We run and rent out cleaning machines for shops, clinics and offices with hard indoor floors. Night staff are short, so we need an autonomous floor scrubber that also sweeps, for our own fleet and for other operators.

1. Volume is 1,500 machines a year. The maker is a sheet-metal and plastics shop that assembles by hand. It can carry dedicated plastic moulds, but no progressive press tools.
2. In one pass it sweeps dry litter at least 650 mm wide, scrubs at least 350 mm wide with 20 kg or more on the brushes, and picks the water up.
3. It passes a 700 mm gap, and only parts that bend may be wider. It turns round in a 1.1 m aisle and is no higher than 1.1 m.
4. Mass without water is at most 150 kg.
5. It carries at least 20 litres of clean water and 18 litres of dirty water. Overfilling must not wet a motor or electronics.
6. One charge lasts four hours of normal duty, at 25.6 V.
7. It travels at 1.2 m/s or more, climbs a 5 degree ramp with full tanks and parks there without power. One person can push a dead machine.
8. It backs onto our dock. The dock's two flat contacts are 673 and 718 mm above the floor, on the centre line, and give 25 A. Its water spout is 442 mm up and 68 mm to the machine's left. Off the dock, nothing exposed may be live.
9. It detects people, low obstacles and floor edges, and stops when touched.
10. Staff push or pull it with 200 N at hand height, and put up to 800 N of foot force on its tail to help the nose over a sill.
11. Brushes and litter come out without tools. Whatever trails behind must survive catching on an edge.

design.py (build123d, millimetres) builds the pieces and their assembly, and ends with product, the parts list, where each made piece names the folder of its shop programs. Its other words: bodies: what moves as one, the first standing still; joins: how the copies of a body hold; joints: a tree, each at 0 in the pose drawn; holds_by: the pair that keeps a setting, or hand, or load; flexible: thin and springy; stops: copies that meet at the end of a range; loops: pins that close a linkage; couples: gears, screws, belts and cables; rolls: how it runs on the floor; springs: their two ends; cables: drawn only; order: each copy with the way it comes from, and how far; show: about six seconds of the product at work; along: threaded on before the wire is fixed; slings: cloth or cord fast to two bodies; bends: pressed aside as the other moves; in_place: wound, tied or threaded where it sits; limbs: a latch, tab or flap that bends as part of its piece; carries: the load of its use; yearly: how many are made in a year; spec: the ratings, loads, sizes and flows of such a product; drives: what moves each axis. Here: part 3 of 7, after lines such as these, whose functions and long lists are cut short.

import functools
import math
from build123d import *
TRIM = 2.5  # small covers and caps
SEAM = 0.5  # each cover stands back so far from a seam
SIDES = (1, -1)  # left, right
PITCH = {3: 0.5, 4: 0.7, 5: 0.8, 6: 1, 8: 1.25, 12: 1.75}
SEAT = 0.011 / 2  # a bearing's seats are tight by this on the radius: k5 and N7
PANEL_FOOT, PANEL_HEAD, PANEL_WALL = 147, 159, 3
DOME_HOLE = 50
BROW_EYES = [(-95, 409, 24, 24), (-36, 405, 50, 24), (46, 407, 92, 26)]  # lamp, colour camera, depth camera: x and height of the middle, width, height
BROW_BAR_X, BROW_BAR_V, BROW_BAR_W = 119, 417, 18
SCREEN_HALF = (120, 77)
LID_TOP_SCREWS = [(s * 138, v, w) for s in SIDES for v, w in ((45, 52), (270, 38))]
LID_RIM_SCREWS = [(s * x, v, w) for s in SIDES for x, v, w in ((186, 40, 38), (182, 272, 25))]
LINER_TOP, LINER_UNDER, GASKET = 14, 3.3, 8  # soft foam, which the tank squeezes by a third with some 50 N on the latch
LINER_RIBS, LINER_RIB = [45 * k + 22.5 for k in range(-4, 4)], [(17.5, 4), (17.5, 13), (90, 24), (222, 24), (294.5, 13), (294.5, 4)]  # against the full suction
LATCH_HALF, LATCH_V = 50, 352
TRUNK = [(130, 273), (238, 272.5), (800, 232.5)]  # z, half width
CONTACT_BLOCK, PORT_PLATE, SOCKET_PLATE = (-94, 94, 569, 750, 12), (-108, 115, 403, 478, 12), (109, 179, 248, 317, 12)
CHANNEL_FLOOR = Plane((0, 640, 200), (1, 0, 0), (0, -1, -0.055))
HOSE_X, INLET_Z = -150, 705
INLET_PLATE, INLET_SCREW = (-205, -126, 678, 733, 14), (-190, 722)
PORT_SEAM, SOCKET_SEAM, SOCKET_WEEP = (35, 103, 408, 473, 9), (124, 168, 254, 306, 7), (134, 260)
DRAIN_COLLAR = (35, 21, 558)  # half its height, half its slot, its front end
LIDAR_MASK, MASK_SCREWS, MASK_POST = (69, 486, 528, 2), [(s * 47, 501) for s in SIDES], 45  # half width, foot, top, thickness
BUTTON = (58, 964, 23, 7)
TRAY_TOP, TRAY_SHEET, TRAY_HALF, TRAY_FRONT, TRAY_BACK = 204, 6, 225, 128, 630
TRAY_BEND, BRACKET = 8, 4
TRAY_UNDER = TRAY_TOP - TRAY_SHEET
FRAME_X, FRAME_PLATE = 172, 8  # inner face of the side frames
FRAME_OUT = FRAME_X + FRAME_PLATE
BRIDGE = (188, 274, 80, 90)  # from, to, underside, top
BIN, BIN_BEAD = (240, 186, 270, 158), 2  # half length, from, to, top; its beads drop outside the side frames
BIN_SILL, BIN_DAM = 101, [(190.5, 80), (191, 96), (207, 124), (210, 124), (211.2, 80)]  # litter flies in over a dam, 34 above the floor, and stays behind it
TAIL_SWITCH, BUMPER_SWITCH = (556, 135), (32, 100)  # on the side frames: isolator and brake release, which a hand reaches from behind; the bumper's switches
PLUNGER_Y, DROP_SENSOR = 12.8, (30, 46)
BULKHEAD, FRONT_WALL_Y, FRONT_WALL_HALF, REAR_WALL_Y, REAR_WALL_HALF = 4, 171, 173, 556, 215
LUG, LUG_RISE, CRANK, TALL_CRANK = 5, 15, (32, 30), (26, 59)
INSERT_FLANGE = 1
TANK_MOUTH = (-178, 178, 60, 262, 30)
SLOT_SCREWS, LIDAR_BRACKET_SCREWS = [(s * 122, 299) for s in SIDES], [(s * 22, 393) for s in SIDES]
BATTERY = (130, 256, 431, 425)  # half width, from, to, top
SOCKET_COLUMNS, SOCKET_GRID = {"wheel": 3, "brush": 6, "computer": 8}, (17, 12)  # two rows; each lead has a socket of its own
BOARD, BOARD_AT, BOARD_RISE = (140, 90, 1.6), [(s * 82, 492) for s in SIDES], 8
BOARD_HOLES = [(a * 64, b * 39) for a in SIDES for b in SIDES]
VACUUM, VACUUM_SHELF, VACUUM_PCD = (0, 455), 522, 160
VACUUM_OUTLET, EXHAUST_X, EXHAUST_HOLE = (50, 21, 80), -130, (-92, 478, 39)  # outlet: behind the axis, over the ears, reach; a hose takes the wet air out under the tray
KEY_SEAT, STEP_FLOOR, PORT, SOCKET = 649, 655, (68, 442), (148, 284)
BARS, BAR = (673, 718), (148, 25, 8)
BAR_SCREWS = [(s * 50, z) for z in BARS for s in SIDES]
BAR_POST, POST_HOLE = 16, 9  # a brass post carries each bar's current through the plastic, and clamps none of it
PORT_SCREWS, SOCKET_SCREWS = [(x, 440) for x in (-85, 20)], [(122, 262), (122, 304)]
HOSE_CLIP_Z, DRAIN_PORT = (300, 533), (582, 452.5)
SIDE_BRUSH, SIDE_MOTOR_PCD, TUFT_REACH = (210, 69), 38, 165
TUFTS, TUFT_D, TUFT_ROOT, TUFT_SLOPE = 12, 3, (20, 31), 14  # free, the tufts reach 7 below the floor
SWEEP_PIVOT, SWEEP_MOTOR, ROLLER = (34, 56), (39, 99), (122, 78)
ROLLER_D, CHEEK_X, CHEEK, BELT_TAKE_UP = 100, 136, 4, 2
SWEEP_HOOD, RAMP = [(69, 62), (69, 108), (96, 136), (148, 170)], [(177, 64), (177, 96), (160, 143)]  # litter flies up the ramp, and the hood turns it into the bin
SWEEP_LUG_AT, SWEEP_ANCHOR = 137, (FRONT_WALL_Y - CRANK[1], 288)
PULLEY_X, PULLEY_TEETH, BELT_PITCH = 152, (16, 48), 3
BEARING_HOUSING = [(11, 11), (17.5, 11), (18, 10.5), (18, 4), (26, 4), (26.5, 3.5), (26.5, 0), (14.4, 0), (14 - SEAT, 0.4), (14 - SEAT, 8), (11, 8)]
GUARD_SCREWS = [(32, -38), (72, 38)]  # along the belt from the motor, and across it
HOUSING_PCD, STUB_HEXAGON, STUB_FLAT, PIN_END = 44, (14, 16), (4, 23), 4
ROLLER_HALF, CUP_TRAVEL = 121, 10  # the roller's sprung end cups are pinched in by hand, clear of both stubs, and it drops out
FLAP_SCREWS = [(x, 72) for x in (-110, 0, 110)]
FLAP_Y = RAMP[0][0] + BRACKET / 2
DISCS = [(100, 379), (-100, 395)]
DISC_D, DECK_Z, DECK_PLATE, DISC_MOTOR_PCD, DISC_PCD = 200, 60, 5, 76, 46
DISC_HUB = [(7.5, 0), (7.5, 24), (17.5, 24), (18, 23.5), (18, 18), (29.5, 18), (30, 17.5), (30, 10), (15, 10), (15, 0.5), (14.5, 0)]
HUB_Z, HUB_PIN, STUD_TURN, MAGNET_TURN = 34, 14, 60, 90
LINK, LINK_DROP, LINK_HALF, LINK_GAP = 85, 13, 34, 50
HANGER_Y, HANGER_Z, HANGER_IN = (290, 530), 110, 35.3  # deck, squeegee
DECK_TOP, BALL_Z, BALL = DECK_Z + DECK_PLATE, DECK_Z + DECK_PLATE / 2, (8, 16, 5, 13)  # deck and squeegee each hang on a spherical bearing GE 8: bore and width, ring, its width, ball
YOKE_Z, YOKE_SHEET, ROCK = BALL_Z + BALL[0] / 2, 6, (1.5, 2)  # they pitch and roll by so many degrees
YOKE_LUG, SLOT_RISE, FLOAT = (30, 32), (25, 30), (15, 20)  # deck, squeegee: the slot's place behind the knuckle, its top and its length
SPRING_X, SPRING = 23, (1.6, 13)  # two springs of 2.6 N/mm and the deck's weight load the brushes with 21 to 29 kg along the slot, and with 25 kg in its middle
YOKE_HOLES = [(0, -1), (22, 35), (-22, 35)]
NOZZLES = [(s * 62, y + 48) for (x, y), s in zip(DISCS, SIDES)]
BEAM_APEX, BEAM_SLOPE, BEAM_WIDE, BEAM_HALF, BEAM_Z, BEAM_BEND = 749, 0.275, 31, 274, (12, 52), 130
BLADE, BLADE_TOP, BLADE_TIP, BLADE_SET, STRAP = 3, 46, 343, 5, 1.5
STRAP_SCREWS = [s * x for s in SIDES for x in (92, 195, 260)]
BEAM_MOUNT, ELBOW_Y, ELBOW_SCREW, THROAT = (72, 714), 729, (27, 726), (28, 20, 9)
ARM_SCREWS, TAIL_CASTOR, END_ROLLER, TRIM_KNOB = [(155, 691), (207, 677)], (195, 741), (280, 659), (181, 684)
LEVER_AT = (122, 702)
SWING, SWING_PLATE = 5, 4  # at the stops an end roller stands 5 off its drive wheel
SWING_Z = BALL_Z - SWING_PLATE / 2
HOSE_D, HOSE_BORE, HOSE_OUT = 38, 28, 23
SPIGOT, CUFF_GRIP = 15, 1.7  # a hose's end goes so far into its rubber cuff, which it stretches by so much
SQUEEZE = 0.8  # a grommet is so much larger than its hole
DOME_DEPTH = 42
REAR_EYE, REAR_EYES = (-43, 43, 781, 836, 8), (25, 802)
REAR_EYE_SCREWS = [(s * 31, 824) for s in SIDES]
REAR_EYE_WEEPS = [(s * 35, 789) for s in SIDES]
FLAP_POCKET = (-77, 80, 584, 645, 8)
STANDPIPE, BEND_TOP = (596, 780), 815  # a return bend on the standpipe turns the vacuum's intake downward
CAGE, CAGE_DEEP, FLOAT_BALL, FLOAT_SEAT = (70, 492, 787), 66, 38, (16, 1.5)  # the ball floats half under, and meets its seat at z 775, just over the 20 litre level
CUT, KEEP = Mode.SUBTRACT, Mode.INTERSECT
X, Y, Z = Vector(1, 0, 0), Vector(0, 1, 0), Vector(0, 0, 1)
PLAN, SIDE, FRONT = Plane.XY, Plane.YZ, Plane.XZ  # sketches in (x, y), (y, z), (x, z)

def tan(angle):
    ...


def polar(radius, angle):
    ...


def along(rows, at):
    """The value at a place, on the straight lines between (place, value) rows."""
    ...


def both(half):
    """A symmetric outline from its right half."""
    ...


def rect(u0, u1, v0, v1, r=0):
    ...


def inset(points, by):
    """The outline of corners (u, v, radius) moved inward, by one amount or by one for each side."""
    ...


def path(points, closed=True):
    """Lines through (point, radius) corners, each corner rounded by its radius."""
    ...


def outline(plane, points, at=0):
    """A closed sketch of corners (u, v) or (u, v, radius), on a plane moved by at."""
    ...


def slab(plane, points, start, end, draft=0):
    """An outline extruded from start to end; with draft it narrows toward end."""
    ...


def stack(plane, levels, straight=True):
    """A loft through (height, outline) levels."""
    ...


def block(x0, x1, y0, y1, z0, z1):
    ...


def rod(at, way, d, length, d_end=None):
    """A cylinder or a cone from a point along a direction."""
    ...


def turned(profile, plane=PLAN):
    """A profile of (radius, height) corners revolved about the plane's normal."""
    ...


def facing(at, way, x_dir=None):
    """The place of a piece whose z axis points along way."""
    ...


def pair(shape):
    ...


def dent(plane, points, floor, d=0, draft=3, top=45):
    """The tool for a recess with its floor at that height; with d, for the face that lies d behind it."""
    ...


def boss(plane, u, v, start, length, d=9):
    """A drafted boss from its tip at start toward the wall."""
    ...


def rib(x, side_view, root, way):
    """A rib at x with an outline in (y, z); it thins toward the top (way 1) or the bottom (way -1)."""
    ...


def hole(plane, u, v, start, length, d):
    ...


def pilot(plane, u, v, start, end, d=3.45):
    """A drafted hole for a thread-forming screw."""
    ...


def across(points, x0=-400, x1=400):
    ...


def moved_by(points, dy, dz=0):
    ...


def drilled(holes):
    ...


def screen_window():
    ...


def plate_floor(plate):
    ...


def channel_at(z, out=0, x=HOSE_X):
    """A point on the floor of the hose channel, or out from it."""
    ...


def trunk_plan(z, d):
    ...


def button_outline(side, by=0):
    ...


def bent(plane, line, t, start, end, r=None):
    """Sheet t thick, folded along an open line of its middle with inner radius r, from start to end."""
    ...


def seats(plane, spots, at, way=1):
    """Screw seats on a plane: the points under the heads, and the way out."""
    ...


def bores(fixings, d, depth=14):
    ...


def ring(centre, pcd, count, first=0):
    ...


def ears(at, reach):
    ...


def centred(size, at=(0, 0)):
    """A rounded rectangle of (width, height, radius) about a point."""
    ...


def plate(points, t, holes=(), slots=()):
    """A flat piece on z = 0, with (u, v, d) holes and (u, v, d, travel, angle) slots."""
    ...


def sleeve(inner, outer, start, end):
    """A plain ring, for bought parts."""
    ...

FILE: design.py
def make_plain_pin(d, grip, eye=0):
    """Bright bar with a groove for a DIN 6799 clip at each end; with eye, it runs on to a groove for a spring's eye so far from its middle."""
    bar, at = d / 2, eye - grip / 2
    grooves, end = [(0.1, 1.2), *[(at - 1, at + 1)] * bool(eye)], PIN_END + max(at, 0)
    half = [*(corner for a, b in grooves for corner in ((bar, a), (bar - 0.5, a), (bar - 0.5, b), (bar, b))), (bar, end - 0.6), (bar - 0.6, end), (0, end)]
    return make_turned([*((r, -grip / 2 - z) for r, z in half[::-1]), *((r, grip / 2 + z) for r, z in half)])


def spring_ends():
    """The pins that the deck's springs hang between: the upper knuckle and the actuator's."""
    return link_end(HANGER_Y[0], 1), yoke_tip(HANGER_Y[0])


def make_deck_spring():
    """As fitted: its eyes lie round an 8 mm pin at the origin and a 5 mm groove."""
    (wire, outer), length = SPRING, math.dist(*spring_ends())
    mean, inner = (outer - wire) / 2, outer / 2 - wire
    eyes = inner - 4, length + 2.5 - inner
    with BuildPart() as p:
        add(sleeve(2 * inner, outer, eyes[0] + mean - 2, eyes[1] - mean + 2) - [rod((-9, 0, z), X, 2 * inner, 18) for z in eyes])
        add([facing((0, 0, z), X) * sleeve(2 * inner, outer + 0.2, -wire / 2, wire / 2) for z in eyes])
    return p.part


def make_pivot_ball():
    with BuildPart() as p:
        Sphere(BALL[3] / 2)
        Cylinder(BALL[3], BALL[0], mode=KEEP)
        Cylinder(BALL[0] / 2, BALL[3], mode=CUT)
    return p.part


def make_pivot_ring():
    with BuildPart() as p:
        Cylinder(BALL[1] / 2 + 0.015, BALL[2])
        Sphere(BALL[3] / 2 + 0.03, mode=CUT)
    return p.part


def make_turned(profile):
    with BuildPart() as p:
        with BuildSketch(FRONT):
            Polygon(*profile, align=None)
        revolve(axis=Axis.Z)
    return p.part


def make_bush(d, length):
    """Flanged plain bush; the flange lies on z = 0."""
    return make_turned([(d / 2 + 0.02, 1), (d / 2 + 3.5, 1), (d / 2 + 3.5, 0), (d / 2 + 1, 0), (d / 2 + 1, 1 - length), (d / 2 + 0.02, 1 - length)])


def strut(anchor, tip):
    """The places of an actuator's body and rod between two pins."""
    way = Vector(0, *tip) - Vector(0, *anchor)
    return facing((0, *anchor), way, X), facing((0, *tip), way, X)


# ---------- Side brush and sweep module
TUFT_LINE = Vector(1, 0, -tan(TUFT_SLOPE))


def tuft_place(k=0):
    return Rot(0, 0, 360 * k / TUFTS) * facing((TUFT_ROOT[0], 0, TUFT_ROOT[1]), TUFT_LINE, Y)


def make_tuft():
    """Straight when free; as it sits, the floor bends its tip up."""
    tip, socket = Plane(tuft_place()).to_local_coords(Vector(TUFT_REACH, 0, TUFT_D / 2)), Vector(0, 0, 18)
    with BuildPart() as p:
        with BuildSketch():
            Circle(TUFT_D / 2)
        sweep(path=Wire([Edge.make_line((0, 0, 0), socket), Edge.make_tangent_arc(socket, Z, tip)]))
    return p.part


def make_brush_hub():
    with BuildPart() as p:
        add(turned([(0, 23), (17, 23), (23, 28), (23, 38), (0, 38)]))
        with PolarLocations(0, TUFTS):
            add(tuft_place() * sleeve(0, 8, -5, 17))
        with PolarLocations(0, TUFTS):
            add(tuft_place() * sleeve(0, TUFT_D, 0, 18), mode=CUT)
        add([rod((0, 0, 27), Z, 10.05, 12) - block(4.03, 9, -9, 9, 20, 45), rod((0, 0, 20), Z, 4.5, 10)], mode=CUT)
    return p.part


def sweep_lug():
    """The foot of the lug on the sweep hood, and the way it stands."""
    (y0, z0), (y1, z1) = SWEEP_HOOD[-2:]
    up = Vector(0, z0 - z1, y1 - y0).normalized()
    return Vector(0, SWEEP_LUG_AT, along(SWEEP_HOOD, SWEEP_LUG_AT)) + up, up


def sweep_tip():
    foot, up = sweep_lug()
    return tuple(foot + up * LUG_RISE)[1:]


def guard_place():
    return facing((CHEEK_X + CHEEK, *SWEEP_MOTOR), X, Vector(0, *ROLLER) - Vector(0, *SWEEP_MOTOR))


def make_belt_guard():
    """Fences the belt in between the cheek and the side frame."""
    edge = rect(-26.5, math.dist(ROLLER, SWEEP_MOTOR) + 30, -30, 30, 26)
    with BuildPart() as p:
        add([slab(PLAN, edge, 0, 30, 0.5), *(slab(PLAN, rect(u - 7, u + 7, *sorted((v * 0.5, v * 1.16)), 5), 0, TRIM) for u, v in GUARD_SCREWS)])
        add([slab(PLAN, inset(edge, TRIM), -1, 31, -0.5), *(hole(PLAN, u, v, -1, 5, 4.5) for u, v in GUARD_SCREWS)], mode=CUT)
    return p.part


def make_sweep_cheek(driven):
    edge = [(20, 44, 10), (13, 126, 20), (72, 126, 8), (94, 141, 8), (149, 176, 4), (FLAP_Y + 1, 98, 10), (FLAP_Y + 1, 58, 4), (140, 51, 10), (100, 51, 20), (50, 44, 10)]
    take_up = BELT_TAKE_UP, math.degrees(math.atan2(ROLLER[1] - SWEEP_MOTOR[1], ROLLER[0] - SWEEP_MOTOR[0]))
    motor = [(*SWEEP_MOTOR, 22.2, *take_up), *((*at, 4.5, *take_up) for at in ring(SWEEP_MOTOR, SIDE_MOTOR_PCD, 4, 45))] if driven else []
    guard = [(at.Y, at.Z, 4) for at, _ in seats(Plane(guard_place()), GUARD_SCREWS, 0) if driven]
    return plate(edge, CHEEK, [*guard, (*SWEEP_PIVOT, 12), (*ROLLER, 22), *((*at, 4) for at in ring(ROLLER, HOUSING_PCD, 3, 90))], motor)


def make_sweep_hood():
    with BuildPart() as p:
        add(bent(SIDE, SWEEP_HOOD, 2, -CHEEK_X, CHEEK_X))
    return p.part


def make_litter_ramp():
    with BuildPart() as p:
        add(bent(SIDE, RAMP, BRACKET, -CHEEK_X, CHEEK_X))
        add(bores(seats(FRONT, FLAP_SCREWS, -FLAP_Y, -1), 4, 5), mode=CUT)
    return p.part


def make_flap_clamp():
    return plate(rect(-CHEEK_X + 4, CHEEK_X - 4, 64, 80), 1.5, [(*at, 4.5) for at in FLAP_SCREWS])


def make_flap():
    return plate(rect(-CHEEK_X + 2, CHEEK_X - 2, 50, 80, 2), 2, [(*at, 4.5) for at in FLAP_SCREWS])


def make_sweep_roller():
    half = ROLLER_HALF
    with BuildPart() as p:
        add(rod((0, 0, -half), Z, 46, 2 * half))
        with BuildSketch(PLAN.offset(-half)):
            with PolarLocations(0, 8):
                Polygon((20, -2.5), (ROLLER_D / 2 - 0.3, -5), (ROLLER_D / 2 - 0.3, 5), (20, 2.5), align=None)
        extrude(amount=2 * half)
        add([rod((0, 0, s * half), -Z * s, 30.04, 18 + CUP_TRAVEL) for s in SIDES], mode=CUT)
    return p.part


def make_roller_cup():
    """It slides on splines in the roller's end, which lies on z = 0, and a spring holds it out; its collar takes the fingers."""
    with BuildPart() as p:
        add(turned([(0, -18), (15, -18), (15, CUP_TRAVEL), (20, CUP_TRAVEL), (20, CUP_TRAVEL + 2), (0, CUP_TRAVEL + 2)]))
        add(slab(PLAN, ring((0, 0), (STUB_HEXAGON[0] + 0.1) / math.cos(math.pi / 6), 6), CHEEK_X + CHEEK - STUB_HEXAGON[1] - ROLLER_HALF - 0.2, 20), mode=CUT)
    return p.part


def stub_profile(driven):
    """The turned end of a roller stub, from the end of its hexagon."""
    return [(6 + SEAT, 0), (6 + SEAT, 9), (5, 9), (5, 30.5), (4.5, 31)] if driven else [(6 + SEAT, 0), (6 + SEAT, 8.5), (5.5, 9)]


def make_stub(driven):
    with BuildPart() as p:
        with BuildSketch():
            RegularPolygon(STUB_HEXAGON[0] / 2, 6, major_radius=False)
        extrude(amount=-STUB_HEXAGON[1])
        add(turned([(0, 0), *stub_profile(driven), (0, stub_profile(driven)[-1][1])]))
        if driven:
            add(block(STUB_FLAT[0], 9, -9, 9, STUB_FLAT[1], 40), mode=CUT)
    return p.part


def housing_holes():
    return [(Vector(u, v, 0), Z, 4.5, 5) for u, v in ring((0, 0), HOUSING_PCD, 3, 90)]


def make_bearing_housing():
    with BuildPart() as p:
        add(turned(BEARING_HOUSING))
        add(drilled(housing_holes()), mode=CUT)
    return p.part


def pitch_d(teeth):
    return teeth * BELT_PITCH / math.pi


def make_pulley(teeth, bore):
    """HTD 3M; the belt runs from z = 1 to 11."""
    r = pitch_d(teeth) / 2 - 0.38
    with BuildPart() as p:
        add(turned([(bore / 2, 0), (r + 2.2, 0), (r + 2.2, 1), (r, 1), (r, 11), (r + 2.2, 11), (r + 2.2, 12), (min(r + 2.2, 13), 12), (min(r + 2.2, 13), 19), (bore / 2, 19)]) if r > 12 else
            turned([(bore / 2, 0), (r + 2.2, 0), (r + 2.2, 1), (r, 1), (r, 11), (r + 2.2, 11), (r + 2.2, 19), (bore / 2, 19)]))
        with BuildSketch(PLAN.offset(1)):
            with PolarLocations(r - 0.3, teeth):
                Circle(0.9)
        extrude(amount=10, mode=CUT)
        add(rod((0, 0, 15.5), X, 4, 20), mode=CUT)
    return p.part


def make_belt():
    with BuildPart() as p:
        with BuildSketch(SIDE.offset(PULLEY_X + 1.5)):
            for grow, mode in ((0.9, Mode.ADD), (-0.37, CUT)):
                (a, r), (b, big) = ((Vector(*at), pitch_d(teeth) / 2 + grow) for at, teeth in zip((SWEEP_MOTOR, ROLLER), PULLEY_TEETH))
                way = (b - a).normalized()
                up, down = (way.rotate(Axis.Z, s * math.degrees(math.acos((r - big) / (b - a).length))) for s in SIDES)
                add(Face(Wire([Edge.make_three_point_arc(a + up * r, a - way * r, a + down * r), Edge.make_line(a + down * r, b + down * big),
                               Edge.make_three_point_arc(b + down * big, b + way * big, b + up * big), Edge.make_line(b + up * big, a + up * r)])), mode=mode)
        extrude(amount=9)
    return p.part


def bar_holes():
    return [(Vector(0, 0, s * FRAME_X), -Z * s, 6, 16, 6) for s in SIDES]


def make_pivot_bar():
    with BuildPart() as p:
        Cylinder(5, 2 * FRAME_X)
        add(drilled(bar_holes()), mode=CUT)
    return p.part


def bin_body(d):
    half, y0, y1, top = BIN
    return slab(PLAN, inset(rect(-half, half, y0, y1, 8), d), top + d, BRIDGE[3] + d, 1) - across(inset(BIN_DAM, -d))


def bin_mouth(by=0):
    return slab(FRONT, inset([(-CHEEK_X - 3, 200), (-CHEEK_X, BIN_SILL, 6), (CHEEK_X, BIN_SILL, 6), (CHEEK_X + 3, 200)], -by), 20 - BIN[1], -4 - BIN[1])


def make_litter_bin():
    with BuildPart() as p:
        add(bin_body(0))
        add(pair(slab(PLAN, rect(FRAME_OUT - 0.2, FRAME_OUT + 6.2, BIN[1] + 32, BIN[2] - 12), BRIDGE[3] + 0.4, BRIDGE[3] - BIN_BEAD, 45)))
        add([bin_body(TRIM), bin_mouth()], mode=CUT)
    return p.part


# ---------- Lifts and scrub deck
def link_end(hanger_y, level=0):
    reach, drop = polar(LINK, LINK_DROP)
    return hanger_y + reach, HANGER_Z + level * LINK_GAP - drop


def yoke_tip(hanger_y):
    k = HANGER_Y.index(hanger_y)
    return link_end(hanger_y)[0] + YOKE_LUG[k], YOKE_Z + YOKE_SHEET + SLOT_RISE[k]


def hanger_seats():
    return seats(PLAN, [(s * 18, y + k) for y in HANGER_Y for s in SIDES for k in (-3, 17)], TRAY_TOP)


def make_link_hanger():
    """Its pins lie on y = 0."""
    x, top = HANGER_IN + YOKE_SHEET / 2, TRAY_UNDER - YOKE_SHEET / 2
    with BuildPart() as p:
        add(bent(FRONT, [(-x, 90), (-x, top), (x, top), (x, 90)], YOKE_SHEET, 12, -26))
        add(across([(-12, 210), (-12, HANGER_Z - 12, 11), (12, HANGER_Z - 12, 11), (26, 175), (26, 210)]), mode=KEEP)
        add([*(rod((-50, 0, HANGER_Z + k * LINK_GAP), X, 8.2, 100) for k in (0, 1)), *(hole(PLAN, at.X, at.Y - HANGER_Y[0], 190, 20, 6) for at, _ in hanger_seats()[:4])], mode=CUT)
    return p.part


def make_lift_link():
    x = LINK_HALF - 1.5
    with BuildPart() as p:
        add(bent(FRONT, [(-x, -11), (-x, 16), (x, 16), (x, -11)], 3, -20, 20 - LINK))
        add(pair(across([(-11, -11, 10.5), (LINK + 11, -11, 10.5), (LINK + 11, 10.5, 10.5), (-11, 10.5, 10.5)], LINK_HALF - 3, LINK_HALF)))
        add([rod((-50, y, 0), X, 10, 100) for y in (0, LINK)], mode=CUT)
    return p.part


def make_lift_yoke():
    """Its pins lie on y = 0."""
    x, z, pins = HANGER_IN + YOKE_SHEET / 2, YOKE_Z + YOKE_SHEET / 2, [link_end(0, k)[1] for k in (0, 1)]
    with BuildPart() as p:
        add(bent(FRONT, [(-x, 160), (-x, z), (x, z), (x, 160)], YOKE_SHEET, 12, -48))
        add(across([(-12, 60), (-12, pins[1] + 12, 10), (10, pins[1] + 12, 10), (18, 96, 10), (48, 84, 4), (48, 60)]), mode=KEEP)
        add([*(rod((-50, 0, at), X, 8.2, 100) for at in pins), *(hole(PLAN, u, v, 60, 15, 6) for u, v in YOKE_HOLES)], mode=CUT)
    return p.part


def yoke_spots(hanger_y):
    return [(u, link_end(hanger_y)[0] + v) for u, v in YOKE_HOLES]


def make_deck_plate():
    with BuildPart() as p:
        with BuildSketch(PLAN.offset(DECK_Z)):
            with Locations(*DISCS):
                Circle(DISC_D / 2 - 4)
            with Locations((0, sum(y for _, y in DISCS) / 2)):
                Rectangle(DISC_D, 120)
            for spots, d in ((DISCS, 45.2), ([at for c in DISCS for at in ring(c, DISC_MOTOR_PCD, 4, 45)], 5.5), (yoke_spots(HANGER_Y[0])[:1], BALL[1]), (yoke_spots(HANGER_Y[0])[1:], 8.6), (NOZZLES, 12)):
                with Locations(*spots):
                    Circle(d / 2, mode=CUT)
        extrude(amount=DECK_PLATE)
    return p.part


def hub_holes():
    """For the three studs that drive the brush, the three magnets that hold it up, and the screw that pins the hub to its shaft."""
    return [*((Vector(u, v, 10), Z, 5, 10, 5) for u, v in ring((0, 0), DISC_PCD, 3, STUD_TURN)), *((Vector(u, v, 10), Z, 10.1, 4) for u, v in ring((0, 0), DISC_PCD, 3, MAGNET_TURN)), (Vector(30, 0, HUB_PIN), -X, 5, 25, 5)]


def make_disc_hub():
    with BuildPart() as p:
        add(turned(DISC_HUB))
        add(drilled(hub_holes()), mode=CUT)
    return p.part


def make_disc_brush():
    r, top = DISC_D / 2, HUB_Z + 10
    with BuildPart() as p:
        add(turned([(15.1, top), (36, top), (38, top - 5), (72, top - 5), (74, top), (r - 6, top, 3), (r - 6, 28), (32, 28), (32, top - 6), (15.1, top - 6)]))
        for at, count, d in ((r - 6, 44, 9), (r - 24, 22, 13), (r - 44, 14, 14)):
            with PolarLocations(0, count):
                add(slab(PLAN, rect(at - d / 2, at + d / 2 - 0.2, -d / 2, d / 2), 0, 28.5) if at < r - 10 else Solid.make_loft([outline(PLAN, rect(at - 7, at + 5.6, -4.6, 4.6)), outline(PLAN, rect(at - 8, at - 1, -4, 4), 28.5)], True))
        add([hole(PLAN, 0, 0, top - 1.5, 2, 60), *stud_holes(), *(hole(PLAN, u, v, 20, 30, 6) for u, v in ring((0, 0), 133, 6))], mode=CUT)
    return p.part


def stud_holes():
    return [hole(PLAN, u, v, 30, 20, 9) for u, v in ring((0, 0), DISC_PCD, 3, STUD_TURN)]


def make_brush_ring():
    with BuildPart() as p:
        add(sleeve(30.2, 60, HUB_Z + 8.5, HUB_Z + 10))
        add(stud_holes(), mode=CUT)
    return p.part


def make_disc_shaft():
    with BuildPart() as p:
        add(rod((0, 0, 14), -Z, 14.98, 44))
        add(rod((-3, 0, HUB_Z + HUB_PIN - DECK_TOP), X, 5.1, 12), mode=CUT)
    return p.part


# ---------- Squeegee
def vee(back, half=BEAM_HALF):
    """The line that lies back behind the beam's rear face; its apex carries the bend's radius."""
    y = BEAM_APEX + back * math.hypot(1, BEAM_SLOPE)
    return [(-half, y - BEAM_SLOPE * half), (0, y, BEAM_BEND + back), (half, y - BEAM_SLOPE * half)]


BEAM_DEEP = BEAM_WIDE / math.hypot(1, BEAM_SLOPE)


def beam_body(d):
    return slab(PLAN, inset([*vee(0), *vee(-BEAM_DEEP)[::-1]], d), BEAM_Z[0] - d, BEAM_Z[1] - d, 0.5)


def strap_seats(back):
    """Screws through a strap and its blade, whose outer face lies back behind the beam's rear face."""
    way = lambda x: Vector(math.copysign(BEAM_SLOPE, x), 1, 0).normalized() * math.copysign(1, back)
    return [(Vector(x, BEAM_APEX + back * math.hypot(1, BEAM_SLOPE) - BEAM_SLOPE * abs(x), 30), way(x)) for x in STRAP_SCREWS]


def blade_seats():
    return strap_seats(BLADE + STRAP) + strap_seats(-BEAM_DEEP - BLADE - STRAP)


def beam_spots():
    """Screw holes in the beam's top: x, y, size, and the height of their mouth."""
    top, mount = BEAM_Z[1], SWING_Z
    sides = [(*BEAM_MOUNT, 6, mount), *((*at, 5, top) for at in ARM_SCREWS), (*TRIM_KNOB, 5, top), (*LEVER_AT, 4, top), (*ELBOW_SCREW, 4.5, top)]
    return [(s * x, *rest) for x, *rest in sides for s in SIDES]


@functools.cache
def beam_casting():
    with BuildPart() as p:
        add(beam_body(0))
        add(beam_body(4), mode=CUT)
        add([boss(PLAN, x, y, top, BEAM_Z[1] - 1 - top, 12) if top > BEAM_Z[1] else boss(PLAN, x, y, top - 9, 6, 2 * d) for x, y, d, top in beam_spots()])
        add([boss(PLAN, *tuple(at - way * (BLADE + STRAP + 4.2))[:2], 24, 26, 7) for at, way in blade_seats()])
        add([slab(PLAN, centred(THROAT, (0, ELBOW_Y)), 44, 54, 1), *(boss(PLAN, s * BEAM_MOUNT[0], BEAM_MOUNT[1], SWING_Z + 4, -20, 4) for s in SIDES)], mode=CUT)
    return p.part


def beam_holes():
    return [*((Vector(x, y, top), -Z, d, 18, d if d in PITCH else 0) for x, y, d, top in beam_spots()), *((at - way * (BLADE + STRAP), -way, 4, 9.5, 4) for at, way in blade_seats())]


def make_squeegee_beam():
    with BuildPart() as p:
        add(beam_casting())
        add(drilled(beam_holes()), mode=CUT)
    return p.part


def strip_line(rear, t, under):
    """The middle of a strip t thick that lies on the beam, over what is under it."""
    back = under + t / 2 if rear else -BEAM_DEEP - under - t / 2
    left, apex, right = vee(back, BLADE_TIP if t == BLADE and not rear else BEAM_HALF + (14 if t == BLADE else -1))
    line = [left, (*apex[:2], apex[2] - t / 2), right]
    if rear and t == BLADE:
        tip = (BLADE_TIP - 4, vee(-BEAM_DEEP + 3, BLADE_TIP - 4)[0][1])
        line = [(-tip[0], tip[1]), (*left, 24), line[1], (*right, 24), tip]
    return line


def make_blade(rear):
    with BuildPart() as p:
        add(bent(PLAN, strip_line(rear, BLADE, 0), BLADE, 0, BLADE_TOP))
        add([facing(at, way, Z) * slab(PLAN, rect(-2.25, 2.25 + BLADE_SET, -2.25, 2.25, 1.5), -6, 1) for at, way in (blade_seats()[:6] if rear else blade_seats()[6:])], mode=CUT)
        if not rear:  # notches that let the water in
            add([facing(at - Z * 30 + way.cross(Z) * 24, way, Z) * block(-1, 6, -2.5, 2.5, -6, 1) for at, way in blade_seats()[6:]], mode=CUT)
    return p.part


def make_blade_strap(rear):
    with BuildPart() as p:
        add(bent(PLAN, strip_line(rear, STRAP, BLADE), STRAP, 9, BEAM_Z[1] - 3))
        add(bores(blade_seats()[:6] if rear else blade_seats()[6:], 4.5, 4), mode=CUT)
    return p.part


def make_swing_plate():
    pivot, *stops = yoke_spots(HANGER_Y[1])
    x, y = BEAM_MOUNT
    with BuildPart() as p:
        with BuildSketch(PLAN.offset(SWING_Z)):
            add(Face(outline(PLAN, both([(0, pivot[1] - 22, 14), (36, 636, 10), (x + 15, y - 8, 12), (x + 14, y + 14, 5), (x - 14, y + 14, 5), (x - 16, y, 8), (32, 684, 15)]))))
            with Locations(pivot):
                Circle(BALL[1] / 2, mode=CUT)
            with Locations(*ears((0, y + 15), x)):  # open to the rear: a beam that snags slips out from under its knobs
                SlotCenterToCenter(30, 6.6, 90, mode=CUT)
            for stop in stops:
                arm = Vector(*stop) - Vector(*pivot)
                SlotArc(Edge.make_three_point_arc(*(Vector(*pivot) + arm.rotate(Axis.Z, a * (SWING - 0.13)) for a in (-1, 0, 1))), 8.2, mode=CUT)
        extrude(amount=SWING_PLATE)
    return p.part


def make_castor_arm():
    """The left one; the right one is the same, turned over."""
    x, y = TAIL_CASTOR
    edge = [(142, 682, 4), (296, 640, 12), (300, 668, 12), (216, 692, 6), (x + 15, y + 13, 8), (x - 15, y + 13, 8), (146, 706, 4)]
    return plate(edge, 3, [*((*at, 5.5) for at in [*ARM_SCREWS, TRIM_KNOB]), (x, y, 8.4), (*END_ROLLER, 6.4)])


def pipe(points, bend, d, bore):
    """A bent pipe along corners."""
    line = path([(Vector(*q), bend) for q in points], False)
    with BuildPart() as p:
        with BuildSketch(Plane(line @ 0, z_dir=line % 0)):
            Circle(d / 2)
            Circle(bore / 2, mode=CUT)
        sweep(path=line)
    return p.part


def corrugated(points, bend, d, bore, pitch=7):
    """A ribbed hose along corners, with smooth ends."""
    line = path([(Vector(*q), bend) for q in points], False)
    count = int(line.length / pitch)
    with BuildPart() as p:
        add(pipe(points, bend, d - 5, bore))
        add([Plane(line @ (k / count), z_dir=line % (k / count)).location * sleeve(bore + 2, d, -1.8, 1.8) for k in range(3, count - 2)])
    return p.part


# ---------- Small mouldings
def cup(points, height, d, draft=2):
    """A shallow cup, open toward -z; with d, the room inside it."""
    return slab(PLAN, inset(points, d), -d, height - d, draft)


def on_rear(y):
    """Stands a piece sketched in (-x, z) on the back of the robot."""
    return facing((0, y, 0), Y, -X)


def turned_round(plate_size):
    x0, x1, *rest = plate_size
    return rect(-x1, -x0, *rest)


def contact_body(d):
    pockets = [dent(PLAN, inset(rect(-BAR[0] / 2, BAR[0] / 2, z - BAR[1] / 2, z + BAR[1] / 2, 1), -1), TRIM, d, 2, 12) for z in BARS]
    return cup(inset(turned_round(CONTACT_BLOCK), 1), 8, d).cut(*pockets, dent(PLAN, turned_round(FLAP_POCKET), 6, d, 2, 12))


def make_contact_block():
    with BuildPart() as p:
        add(contact_body(0))
        add([contact_body(TRIM), slab(PLAN, rect(-55, 55, 592, 630, 6), -1, 10), *(hole(PLAN, -x, z, -1, 5, 4.5) for x, z in BAR_SCREWS), *(hole(PLAN, 0, z, -1, 5, POST_HOLE) for z in BARS)], mode=CUT)
    return p.part


def contact_holes():
    return [(Vector(x, 0, 0), Z, 4, 5.1, 4) for x in (BAR_SCREWS[0][0], 0, BAR_SCREWS[1][0])]


def post_seats(out=0):
    """The feet of the terminal posts on the backs of the bars."""
    return seats(FRONT, [(0, z) for z in BARS], out - plate_floor(CONTACT_BLOCK) - TRIM)


def make_contact_bar():
    with BuildPart() as p:
        Box(*BAR, align=(Align.CENTER, Align.CENTER, Align.MIN))
        add(drilled(contact_holes()), mode=CUT)
    return p.part


def make_slit_flap():
    z = (FLAP_POCKET[2] + FLAP_POCKET[3]) / 2
    with BuildPart() as p:
        with BuildSketch():
            add(Face(outline(PLAN, inset(turned_round(FLAP_POCKET), 0.5))))
            with Locations((0, z)):
                Rectangle(134, 3, mode=CUT)
                with GridLocations(42, 0, 3, 1):
                    Rectangle(3, 34, mode=CUT)
        extrude(amount=2)
    return p.part


def make_inlet_plate():
    up = lambda z: CHANNEL_FLOOR.to_local_coords(channel_at(z)).Y
    x0, x1, z0, z1, r = INLET_PLATE
    return plate(rect(x0, x1, up(z0), up(z1), r), 1.5, [(HOSE_X, up(INLET_Z), 41), (INLET_SCREW[0], up(INLET_SCREW[1]), 4.5)])


def trunk_skin(d):
    """The rear cover's surface about the drain, d inside it."""
    return stack(PLAN, [(z, trunk_plan(z, d)) for z in (TRUNK[1][0], TRUNK[2][0])])


def make_drain_collar():
    (y, z), (half, slot, front) = DRAIN_PORT, DRAIN_COLLAR
    corners = [(front, z - half, 4), (y + half, z - half, 30), (y + half, z + half, 30), (front, z + half, 4), (front, z + slot, 4), (y + slot, z + slot, 20), (y + slot, z - slot, 20), (front, z - slot, 4)]
    with BuildPart() as p:
        add(slab(SIDE, corners, -225, -265, 2))
        add(trunk_skin(-TRIM), mode=KEEP)
        add(trunk_skin(0), mode=CUT)
    return p.part


def make_lidar_mask():
    half, foot, top, t = LIDAR_MASK
    corners = [(-half, foot, 4), (-37, foot), (-37, top - 8, 3), (37, top - 8, 3), (37, foot), (half, foot, 4), (half, top, 4), (-half, top, 4)]
    return plate(corners, t, [(*at, 4.5) for at in MASK_SCREWS])


def mask_seats(out=0):
    return seats(FRONT, MASK_SCREWS, -REAR_WALL_Y - BULKHEAD - out, -1)


def port_body(d):
    x, z = PORT
    return cup(inset(turned_round(PORT_PLATE), 1), 9, d) + slab(PLAN, inset(rect(-x - 23, -x + 23, z - 23, z + 23, 16), d), 2, 46 - d, 6)


def scribed(plate_size, top):
    """A seam line round a pad, in a face at z = top."""
    points = turned_round(plate_size)
    return slab(PLAN, points, top + 0.2, top - 0.6, 10) - slab(PLAN, inset(points, 1.2), top - 0.7, top + 0.3, 10)


def make_port_plate():
    with BuildPart() as p:
        add(port_body(0))
        add(port_body(TRIM), mode=CUT)
        add([boss(PLAN, -x, z, 0, 7.5, 6.5) for x, z in PORT_SCREWS])
        add([scribed(PORT_SEAM, 9), hole(PLAN, -PORT[0], PORT[1], 40, 10, 25), *(pilot(PLAN, -x, z, 0, 6.8, 2.35) for x, z in PORT_SCREWS)], mode=CUT)
    return p.part


def socket_body(d):
    return cup(inset(turned_round(SOCKET_PLATE), 1), 9, d)


def make_socket_plate():
    with BuildPart() as p:
        add(socket_body(0))
        add(socket_body(TRIM), mode=CUT)
        add([boss(PLAN, -SOCKET[0], SOCKET[1], 0, 7.5, 27), *(boss(PLAN, -x, z, 0, 7.5, 6.5) for x, z in SOCKET_SCREWS)])
        add([scribed(SOCKET_SEAM, 9), hole(PLAN, -SOCKET_WEEP[0], SOCKET_WEEP[1], 5, 5, 4), pilot(PLAN, -SOCKET[0], SOCKET[1], 0, 12, 22.6), *(pilot(PLAN, -x, z, 0, 6.8, 2.35) for x, z in SOCKET_SCREWS)], mode=CUT)
    return p.part


def eye_body(d):
    x0, x1, z0, z1, r = REAR_EYE
    body = cup(rect(*REAR_EYE), 44, d) - across([(z1 - 22 - d / 2, 44.01 - d), (z1 + 4, 30 - d * 1.2), (z1 + 4, 50), (z1 - 22 - d / 2, 50)])
    return body.cut(*(rod((s * REAR_EYES[0], REAR_EYES[1], 39 - d), Z, 20 + 2 * d, 12, 26 + 2 * d) for s in SIDES))


def make_camera_housing():
    with BuildPart() as p:
        add(eye_body(0))
        add(eye_body(TRIM), mode=CUT)
        add([boss(PLAN, x, z, INSERT_FLANGE, 45, 12) & eye_body(TRIM / 2) for x, z in REAR_EYE_SCREWS])
        add([*(t for x, z in REAR_EYE_SCREWS for t in (hole(PLAN, x, z, 0, 6, 4.5), boss(PLAN, x, z, INSERT_FLANGE + TRIM, 45, 8.2))), *(hole(PLAN, s * REAR_EYES[0], REAR_EYES[1], 30, 15, 16.2) for s in SIDES), *(hole(PLAN, *at, 40, 5, 3.5) for at in REAR_EYE_WEEPS)], mode=CUT)
    return p.part


def liner_wells(d):
    """The liner's screws lie at the ends of deep wells."""
    return [rod((u, v, w - TRIM + d), -Z, 9 + 2 * d, w + 4, 9 + 2 * d + 2 * (w + 4) * tan(1)) for u, v, w in LID_TOP_SCREWS + LID_RIM_SCREWS]


def liner_body(d):
    return slab(PLAN, inset(rect(-205, 205, 16, 296, 34), d), LINER_TOP + d, LINER_UNDER + d, 2)


def make_lid_liner():
    with BuildPart() as p:
        add(liner_body(0))
        add(liner_body(TRIM), mode=CUT)
        add([well & block(-300, 300, 0, 400, LINER_UNDER + 1, 99) for well in liner_wells(TRIM)] + [rib(u, LINER_RIB, 1.9, 1) for u in LINER_RIBS])
        add([*liner_wells(0), *(hole(PLAN, u, v, w - 5, 6, 4.5) for u, v, w in LID_TOP_SCREWS + LID_RIM_SCREWS)], mode=CUT)
    return p.part


def make_lid_gasket():
    with BuildPart() as p:
        with BuildSketch(PLAN.offset(LINER_UNDER - GASKET)):
            add(Face(outline(PLAN, inset(rect(*TANK_MOUTH), -11))))
            add(Face(outline(PLAN, inset(rect(*TANK_MOUTH), -1))), mode=CUT)
        extrude(amount=GASKET)
    return p.part

def make_lid_latch():
    """A sprung tongue with a barb and a finger ledge; built across the lid, in (v, w)."""
    v = LATCH_V
    section = [(v - 1.2, 15), (v + 10, 13, 1), (v + 10, 11.2), (v + 0.7, 11), (v + 1, -10), (v + 12, -10.5, 1), (v + 12, -12.5), (v + 1.2, -13), (v + 1.4, -28), (v - 0.4, -28), (v - 3, -22), (v - 3, -21), (v - 0.4, -21), (v - 0.68, 0)]
    with BuildPart() as p:
        add(across(section, 2 - LATCH_HALF, LATCH_HALF - 2) - pair(block(LATCH_HALF - 16, 60, v - 5, v - 0.4, -30, -21)))
    return p.part


# ---------- Bought parts, to their outer sizes
def make_screw(head, d, length):
    """ISO 7380 button, ISO 10642 countersunk, ISO 4762 cap, ISO 7049 pan head, or ISO 4026 set screw."""
    r = d / 2
    top = {"button": [(r, 0), (d * 0.92, 0), (d * 0.92, d * 0.1), (d * 0.75, d * 0.38), (d * 0.4, d * 0.55), (0, d * 0.55)], "sunk": [(r, -d * 0.62), (d * 1.12, 0), (0, 0)],
           "cap": [(r, 0), (d * 0.83, 0), (d * 0.83, d * 0.9), (d * 0.75, d), (0, d)], "pan": [(r, 0), (d * 0.95, 0), (d * 0.95, d * 0.45), (d * 0.6, d * 0.75), (0, d * 0.75)], "set": [(r, 0), (0, 0)]}[head]
    with BuildPart() as p:
        add(turned([(0, -length), (r * (0.3 if head == "pan" else 0.8), -length), (r, -length + d * (0.7 if head == "pan" else 0.1)), *top]))
        with BuildSketch(PLAN.offset(top[-1][1])):
            RegularPolygon(d * (0.41 if head == "cap" else 0.25 if head == "set" else 0.31), 6, major_radius=False)
        extrude(amount=-d * 0.38, mode=CUT)
    return p.part


def make_shoulder_screw(shoulder, thread):
    """8 mm shoulder on M6; the head bears on z = 0."""
    with BuildPart() as p:
        add(turned([(0, 4), (6.5, 4), (6.5, 0), (3.99, 0), (3.99, -shoulder), (3, -shoulder), (3, -shoulder - thread), (0, -shoulder - thread)]))
        add(slab(PLAN, ring((0, 0), 4.6, 6), 1.5, 5), mode=CUT)
    return p.part


def make_clip(groove_d, outer, t):
    """DIN 6799."""
    with BuildPart() as p:
        add(sleeve(groove_d, outer, 0, t))
        add(slab(PLAN, [(0, -groove_d * 0.4), (outer, -groove_d * 0.6), (outer, groove_d * 0.6), (0, groove_d * 0.4)], -1, 2), mode=CUT)
    return p.part


def make_standoff(d, length, stud=None):
    """Male and female; its foot lies on z = 0."""
    with BuildPart() as p:
        with BuildSketch():
            RegularPolygon({3: 2.75, 4: 3.5, 5: 4, 6: 5}[d], 6, major_radius=False)
        extrude(amount=length)
        add(rod((0, 0, 0), -Z, d, stud or d + 1))
        add(rod((0, 0, length), -Z, d, min(length - 1, 10)), mode=CUT)
    return p.part


def make_ring_lug():
    """Crimped on its lead, which leaves along +y."""
    with BuildPart() as p:
        add([sleeve(0, 9, 0, 1), block(-3, 3, 0, 11, 0, 1), rod((0, 9, 3.3), Y, 6.6, 9)])
        add(hole(PLAN, 0, 0, -1, 3, 4.3), mode=CUT)
    return p.part


def make_insert(d, flange=None):
    # Closed-end rivet nut, flange on z = 0; the bulb that setting raises behind the wall is left off
    r = d * 0.75
    rim = flange / 2 if flange else r + 1.5
    return make_turned([(d / 2, INSERT_FLANGE), (rim, INSERT_FLANGE), (rim, 0), (r, 0), (r, -14), (0, -14), (0, -12), (d / 2, -12)])


def make_barb(d, tail):
    """A tank fitting; its collar lies on z = 0 and its tail points to +z."""
    r, hose = d / 2, d * 0.36
    return make_turned([(hose - 1.2, -8), (r, -8), (r, 0), (r + 3, 0), (r + 3, 4), (hose, 4), (hose, tail - 4), (hose + 0.6, tail - 4), (hose - 0.3, tail), (hose - 1.2, tail)])


def make_hose_reducer():
    """From the drain elbow's 26 mm bore to the 19 mm hose; its collar lies on z = 0."""
    r = (HOSE_BORE - 2 + CUFF_GRIP) / 2
    return make_turned([(11, -SPIGOT), (r, -SPIGOT), (r, 0), (16, 0), (16, 3), (9.5, 3), (9.5, 23), (10.1, 23), (9.2, 27), (7.8, 27), (7.8, 2), (11, -2)])


def make_tank_link():
    """Joins two tanks wall to wall; its collar lies between them."""
    half = [(15, SEAM), (12.9, SEAM), (12.9, 12), (11.5, 14), (9.5, 14)]
    return make_turned([*half, *((r, -z) for r, z in half[::-1])])


def make_grommet(hole_d, bore, length):
    """Its flange lies on z = 0."""
    r = (hole_d + SQUEEZE) / 2
    return make_turned([(bore / 2, 1), (r + 1.1, 1), (r + 1.1, 0), (r, 0), (r, -length), (bore / 2, -length)])


def make_edge_strip(size):
    """Lines a slot in the tray; its lip lies on z = 0."""
    with BuildPart() as p:
        add([slab(PLAN, inset(centred(size), -0.2), -TRAY_SHEET, 0.5), slab(PLAN, inset(centred(size), -1.5), 0, 1)])
        add(slab(PLAN, inset(centred(size), 1.2), -9, 2), mode=CUT)
    return p.part


def make_rinse_nozzle():
    with BuildPart() as p:
        add([make_barb(12, 22), turned([(1, -16), (3, -16), (4.5, -8), (4.5, -7), (1, -7)])])
    return p.part


def make_nut(d, flats, body, height):
    """ISO 10511; it bears on z = 0."""
    with BuildPart() as p:
        with BuildSketch():
            RegularPolygon(flats / 2, 6, major_radius=False)
        extrude(amount=body)
        add(rod((0, 0, body), Z, flats * 0.94, height - body, flats * 0.8))
        add(rod((0, 0, 0), Z, d, height), mode=CUT)
    return p.part


def make_water_coupling():
    """Self-closing; its collar bears on z = 0, and its hose tail points to -z."""
    return make_turned([(3, -30), (4, -30), (4, -14), (11, -14), (11, 0), (14, 0), (14, 3), (10, 3), (10, 38), (7.5, 38), (6, 34), (6, 8), (3, 6)])


def make_level_switch():
    return make_turned([(0, -38), (4.9, -38), (4.9, -12), (6, -12), (6, 0), (9, 0), (9, 5), (3, 5), (3, 12), (0, 12)])


def make_box_unit(size, fins, columns):
    """An electronics unit on a mounting plate, with its sockets along the lower edge."""
    w, h, deep = size
    with BuildPart() as p:
        add([slab(PLAN, rect(-w / 2, w / 2, -h / 2, h / 2, 3), 0, 4), slab(PLAN, rect(15 - w / 2, w / 2 - 15, 2 - h / 2, h / 2 - 2, 3), 3, deep)])
        with BuildSketch(PLAN.offset(deep)):
            with GridLocations(8, 0, fins, 1):
                Rectangle(4, h - 24)
        extrude(amount=-6, mode=CUT)
        with BuildSketch(Plane.XZ.offset(h / 2 - 2)):
            with Locations((0, 16)), GridLocations(*SOCKET_GRID, columns, 2):
                Rectangle(15, 10)
        extrude(amount=4)
        add([hole(PLAN, s * (w / 2 - 8), k * (h / 2 - 6), -1, 6, 4.5) for s in SIDES for k in SIDES], mode=CUT)
    return p.part


def make_board():
    return plate(rect(-BOARD[0] / 2, BOARD[0] / 2, -BOARD[1] / 2, BOARD[1] / 2, 3), BOARD[2], [(*at, 3.2) for at in BOARD_HOLES])


def footed(reach, wide, features, d=4.5):
    """A bought unit on a foot with two screw holes."""
    with BuildPart() as p:
        add([slab(PLAN, rect(-reach - 6, reach + 6, -wide / 2, wide / 2, 4), 0, 3), *features])
        add([hole(PLAN, s * reach, 0, -1, 4.01, d) for s in SIDES], mode=CUT)
    return p.part


def make_pump():
    return footed(30, 40, [block(-20, 20, -15, 15, 2, 14), rod((-22, 0, 32), X, 42, 44), rod((0, 0, 50), Z, 46, 26), *(rod((0, s * 10, 74), Z, 8, 16) for s in SIDES)])


def make_valve():
    return footed(22, 26, [block(-14, 14, -12, 12, 2, 26), rod((0, 0, 25), Z, 27, 32), rod((0, 0, 15), Y, 8, 23), *(rod((s * 7, 0, 15), -Y, 8, 23) for s in SIDES)])


def make_strainer():
    """Its bowl and the lever of its shut-off cock hang under the tray, where a hand reaches them from behind."""
    return footed(30, 42, [rod((0, 0, 2), Z, 38, 46), *(rod((u, v, 46), Z, 8, 16) for u, v in ((0, -9), (7, 7), (-7, 7))), turned([(0, 1), (19, 1), (19, -14), (12, -14), (12, -24), (18, -24), (16, -66, 5), (0, -66)]), block(-3, 3, 0, 19, -22, -16)])


def make_tail_switch(studs):
    """A rotary switch with a wing; its terminals point along +y."""
    return footed(26, 36, [slab(PLAN, rect(-19, 19, -18, 18, 3), 2, 30), rod((0, 0, 29), Z, 16, 8), block(-16, 16, -3, 3, 36, 48), *(rod((s * 10, 17, 16), Y, studs, 9) for s in SIDES)])


def make_release_battery():
    return footed(46, 52, [slab(PLAN, rect(-40, 40, -26, 26, 4), 2, 25)])


def make_bumper_switch():
    """Its plunger points along +y, at the bumper."""
    return footed(14, 20, [block(-9, 9, -10, 10, 2, 12), rod((0, 9, 6), Y, 4, BUMPER_SWITCH[0] - PLUNGER_Y - 9)])


def make_drop_sensor():
    """Its back lies on z = 0, and it looks along -y."""
    with BuildPart() as p:
        add([slab(PLAN, rect(-9, 9, -8, 8, 2), 0, 12), *(rod((s * 4, -7, 6), -Y, 6, 2) for s in SIDES)])
    return p.part


def make_contactor():
    return footed(32, 44, [block(-23, 23, -22, 22, 2, 50), *(rod((s * 12, 0, 49), Z, 8, 12) for s in SIDES)])


def make_fuse():
    return footed(36, 24, [block(-27, 27, -12, 12, 2, 22), *(rod((s * 18, 0, 21), Z, 7, 10) for s in SIDES)])


def make_diodes():
    return footed(36, 22, [block(-29, 29, -10, 10, 2, 24), *(rod((20 * k, 0, 23), Z, 7, 8) for k in (-1, 0, 1))])


def make_rear_lidar():
    return footed(31, 44, [slab(PLAN, rect(-22, 22, -22, 22, 6), 2, 14), rod((0, 4, 13), Z, 36, 22)])


def make_battery():
    half, y0, y1, top = BATTERY
    with BuildPart() as p:
        add(slab(PLAN, rect(-half, half, y0, y1, 8), TRAY_TOP + 5, top))
        fillet(p.edges().group_by(Axis.Z)[-1], 3)
        add([*(block(s * 70, s * (half - 8), y0 + 8, y1 - 8, TRAY_TOP, TRAY_TOP + 6) for s in SIDES), *(rod((s * 95, y1 - 25, top), Z, 16, 12) for s in SIDES), block(-12, 12, y0 + 15, y0 + 30, top, top + 8)])
    return p.part


def make_vacuum_motor():
    """Its three ears rest on z = 0."""
    with BuildPart() as p:
        add(turned([(0, -82), (40, -82, 6), (44, -4), (66, -4, 3), (70, 2), (70, 40, 8), (20, 44), (20, 56), (0, 56)]))
        with BuildSketch():
            with PolarLocations(VACUUM_PCD / 2 - 6, 3, 90):
                SlotOverall(30, 18)
        extrude(amount=4)
        add(rod((0, *VACUUM_OUTLET[:2]), -X, 34, VACUUM_OUTLET[2]))
        add([hole(PLAN, u, v, -1, 6, 4.5) for u, v in ring((0, 0), VACUUM_PCD, 3, 90)] + [rod((-10, *VACUUM_OUTLET[:2]), -X, 29, VACUUM_OUTLET[2])], mode=CUT)
        add(turned([(0, -60), (4.05, -60), (4.05, 8), (66, 8, 4), (66, 34, 4), (17, 34), (17, 57), (0, 57)]), mode=CUT)
    return p.part


def make_vacuum_fan():
    with BuildPart() as p:
        add([rod((0, 0, -59.9), Z, 8, 80), sleeve(0, 116, 17, 18), sleeve(34, 116, 32, 33)])
        with BuildSketch(PLAN.offset(18)):
            with PolarLocations(39, 9):
                Rectangle(40, 1, rotation=40)
        extrude(amount=14)
    return p.part


def make_buffer(d, length, tapped):
    return make_turned([(0, -4), (2, -4), (2, 0), (d / 2, 0), (d / 2, length), (2, length), (2, length - tapped), (0, length - tapped)])


def exhaust_line():
    y, z = VACUUM[1] + VACUUM_OUTLET[0], VACUUM_SHELF + 15 + VACUUM_OUTLET[1]
    return [(SPIGOT - VACUUM_OUTLET[2], y, z), (EXHAUST_X, y, z), (EXHAUST_X, y, 420), (*EXHAUST_HOLE[:2], 350), (*EXHAUST_HOLE[:2], TRAY_TOP + 3)]


def make_exhaust_hose():
    return pipe(exhaust_line(), 45, HOSE_D, 34 - CUFF_GRIP)


def make_muffler():
    """It hangs under z = 0 by a rubber neck in the tray, and blows at the floor ahead of the squeegee."""
    neck = (EXHAUST_HOLE[2] + SQUEEZE) / 2
    return make_turned([(15, -60), (26, -60), (28, -58), (28, 0), (neck, 0), (neck, TRAY_SHEET + 2), (17, TRAY_SHEET + 2), (17, TRAY_SHEET + 3 + SPIGOT), (15, TRAY_SHEET + 3 + SPIGOT)])


def make_return_bend():
    return pipe([(*VACUUM, STANDPIPE[1]), (*VACUUM, BEND_TOP), (*CAGE[:2], BEND_TOP), CAGE], 22, 40, 34)


def make_float_cage():
    """It hangs under z = 0, with the seat at its top: rising water lifts the ball and shuts the intake."""
    (seat, lip), inner = FLOAT_SEAT, FLOAT_BALL / 2 + 0.3
    with BuildPart() as p:
        add(turned([(seat, 0), (20.03, 0), (20.03, 6), (23, 6), (23, -CAGE_DEEP), (0, -CAGE_DEEP), (0, 3 - CAGE_DEEP), (inner, 3 - CAGE_DEEP), (inner, -lip), (seat, -lip)]))
        with BuildSketch(PLAN.offset(-4)):
            with PolarLocations(21, 8):
                Rectangle(10, 11)
        extrude(amount=7 - CAGE_DEEP, mode=CUT)
    return p.part


def make_float_ball():
    with BuildPart() as p:
        Sphere(FLOAT_BALL / 2)
    return p.part


def make_dome_lidar():
    """Its window stands 9 mm above z = 0."""
    with BuildPart() as p:
        add([slab(PLAN, rect(-27, 27, -24, 24, 8), -DOME_DEPTH, -14), rod((0, 0, -15), Z, DOME_HOLE - 1, 24)])
        add(stack(PLAN, [(9, ring((0, 0), 48, 10)), (20, ring((0, 0), 44, 10)), (29, ring((0, 0), 31, 10)), (33, ring((0, 0), 16, 10))]))
        add([hole(PLAN, s * 20, 0, -DOME_DEPTH - 1, 9, 3) for s in SIDES], mode=CUT)
    return p.part


def make_low_lidar():
    """Hangs head down under z = 0."""
    with BuildPart() as p:
        add(turned([(0, 0), (22, 0), (22, -9, 1), (17.5, -9), (17.5, -27, 2), (0, -27)]))
        add([hole(PLAN, s * 13, 8, 1, -9, 3) for s in SIDES], mode=CUT)
    return p.part


def make_sensor_bar():
    """Line laser and camera; its face lies on z = 0."""
    with BuildPart() as p:
        add([slab(PLAN, rect(-130, 130, -16, 16, 4), -22, 0), rod((-28, 0, -1), Z, 20, 12), across([(-8, -1), (-8, 0.5), (8, 9), (8, -1)], 12, 58)])  # the laser looks 23 degrees down
        add([hole(PLAN, u, 0, 1, -11, 4) for u, _ in SLOT_SCREWS], mode=CUT)
    return p.part


def make_camera_bar():
    """Lamp, colour camera and depth camera of the brow; built on the recess floor."""
    with BuildPart() as p:
        add(slab(PLAN, both([(100, 398, 4), (125, 411, 3), (125, 423, 3)]), 4, BROW_BAR_W))
        add([slab(PLAN, rect(x - w / 2 + 5, x + w / 2 - 5, v - 7, v + 7, 6.5) if w > 60 else rect(x - 7.8, x + 7.8, v - 7.8, v + 7.8, 7.5), BROW_BAR_W - 1, BROW_BAR_W + 8) for x, v, w, h in BROW_EYES])
        x, v, w, _ = BROW_EYES[2]  # the depth camera looks 25 degrees down
        add(across([(v + 7, BROW_BAR_W + 8), (v - 7, BROW_BAR_W + 0.1), (v - 9, BROW_BAR_W + 0.1), (v - 9, BROW_BAR_W + 9), (v + 7, BROW_BAR_W + 9)], x - w / 2, x + w / 2), mode=CUT)
        add([hole(PLAN, s * BROW_BAR_X, BROW_BAR_V, 8, 11, 3) for s in SIDES], mode=CUT)
    return p.part


def make_eye(lens):
    """A camera or a lamp in a 16 mm barrel; its shoulder lies on z = 0."""
    return make_turned([(0, -7), (10, -7), (10, 0), (8, 0), (8, 5), (lens / 2, 5), (lens / 2 - 1, 4), (0, 4.6)])


def make_screen():
    a, b = SCREEN_HALF
    with BuildPart() as p:
        add([slab(PLAN, rect(-a - 5, a + 5, -b - 5, b + 5, 4), -19, -4 - PANEL_WALL), slab(PLAN, inset(screen_window(), 0.3), -8, -4.3)])
    return p.part


def make_stop_body():
    return make_turned([(0, -32), (10, -32), (10, -14), (11, -14), (11, 0.05), (14, 0.05), (14, 3), (7.05, 3), (7.05, -9), (0, -9)])


def make_panel_nut():
    """M22 x 1; it bears on z = 0."""
    with BuildPart() as p:
        with BuildSketch():
            RegularPolygon(12.5, 6, major_radius=False)
            Circle(11, mode=CUT)
        extrude(amount=4)
    return p.part


def make_stop_head():
    with BuildPart() as p:
        add(turned([(0, -6), (7, -6), (7, 6), (13, 6), (13, 8), (15.5, 8), (15.5, 16, 3), (0, 17)]))
    return p.part


def make_key_switch():
    with BuildPart() as p:
        add([turned([(0, -38), (10, -38), (10, -14), (11, -14), (11, 0), (15, 0), (15, 15, 2), (0, 15)]), block(-2, 2, -9, 9, 14, 24)])
    return p.part


def make_button():
    with BuildPart() as p:
        add([slab(PLAN, moved_by(button_outline(0, 0.05), 0, -BUTTON[1]), -9, 2.5)])
        fillet(p.edges().group_by(Axis.Z)[-1], 1.5)
    return p.part


def make_charge_socket():
    with BuildPart() as p:
        add([slab(PLAN, rect(-16, 16, -16, 16, 3), 0, 2), rod((0, 0, 0), -Z, 22, 20), rod((0, 0, 0), -Z, 20, 30), rod((0, 0, 1), Z, 26, 3)])
        add([hole(PLAN, a * 12, b * 12, 1, 2, 3) for a in SIDES for b in SIDES], mode=CUT)
    return p.part
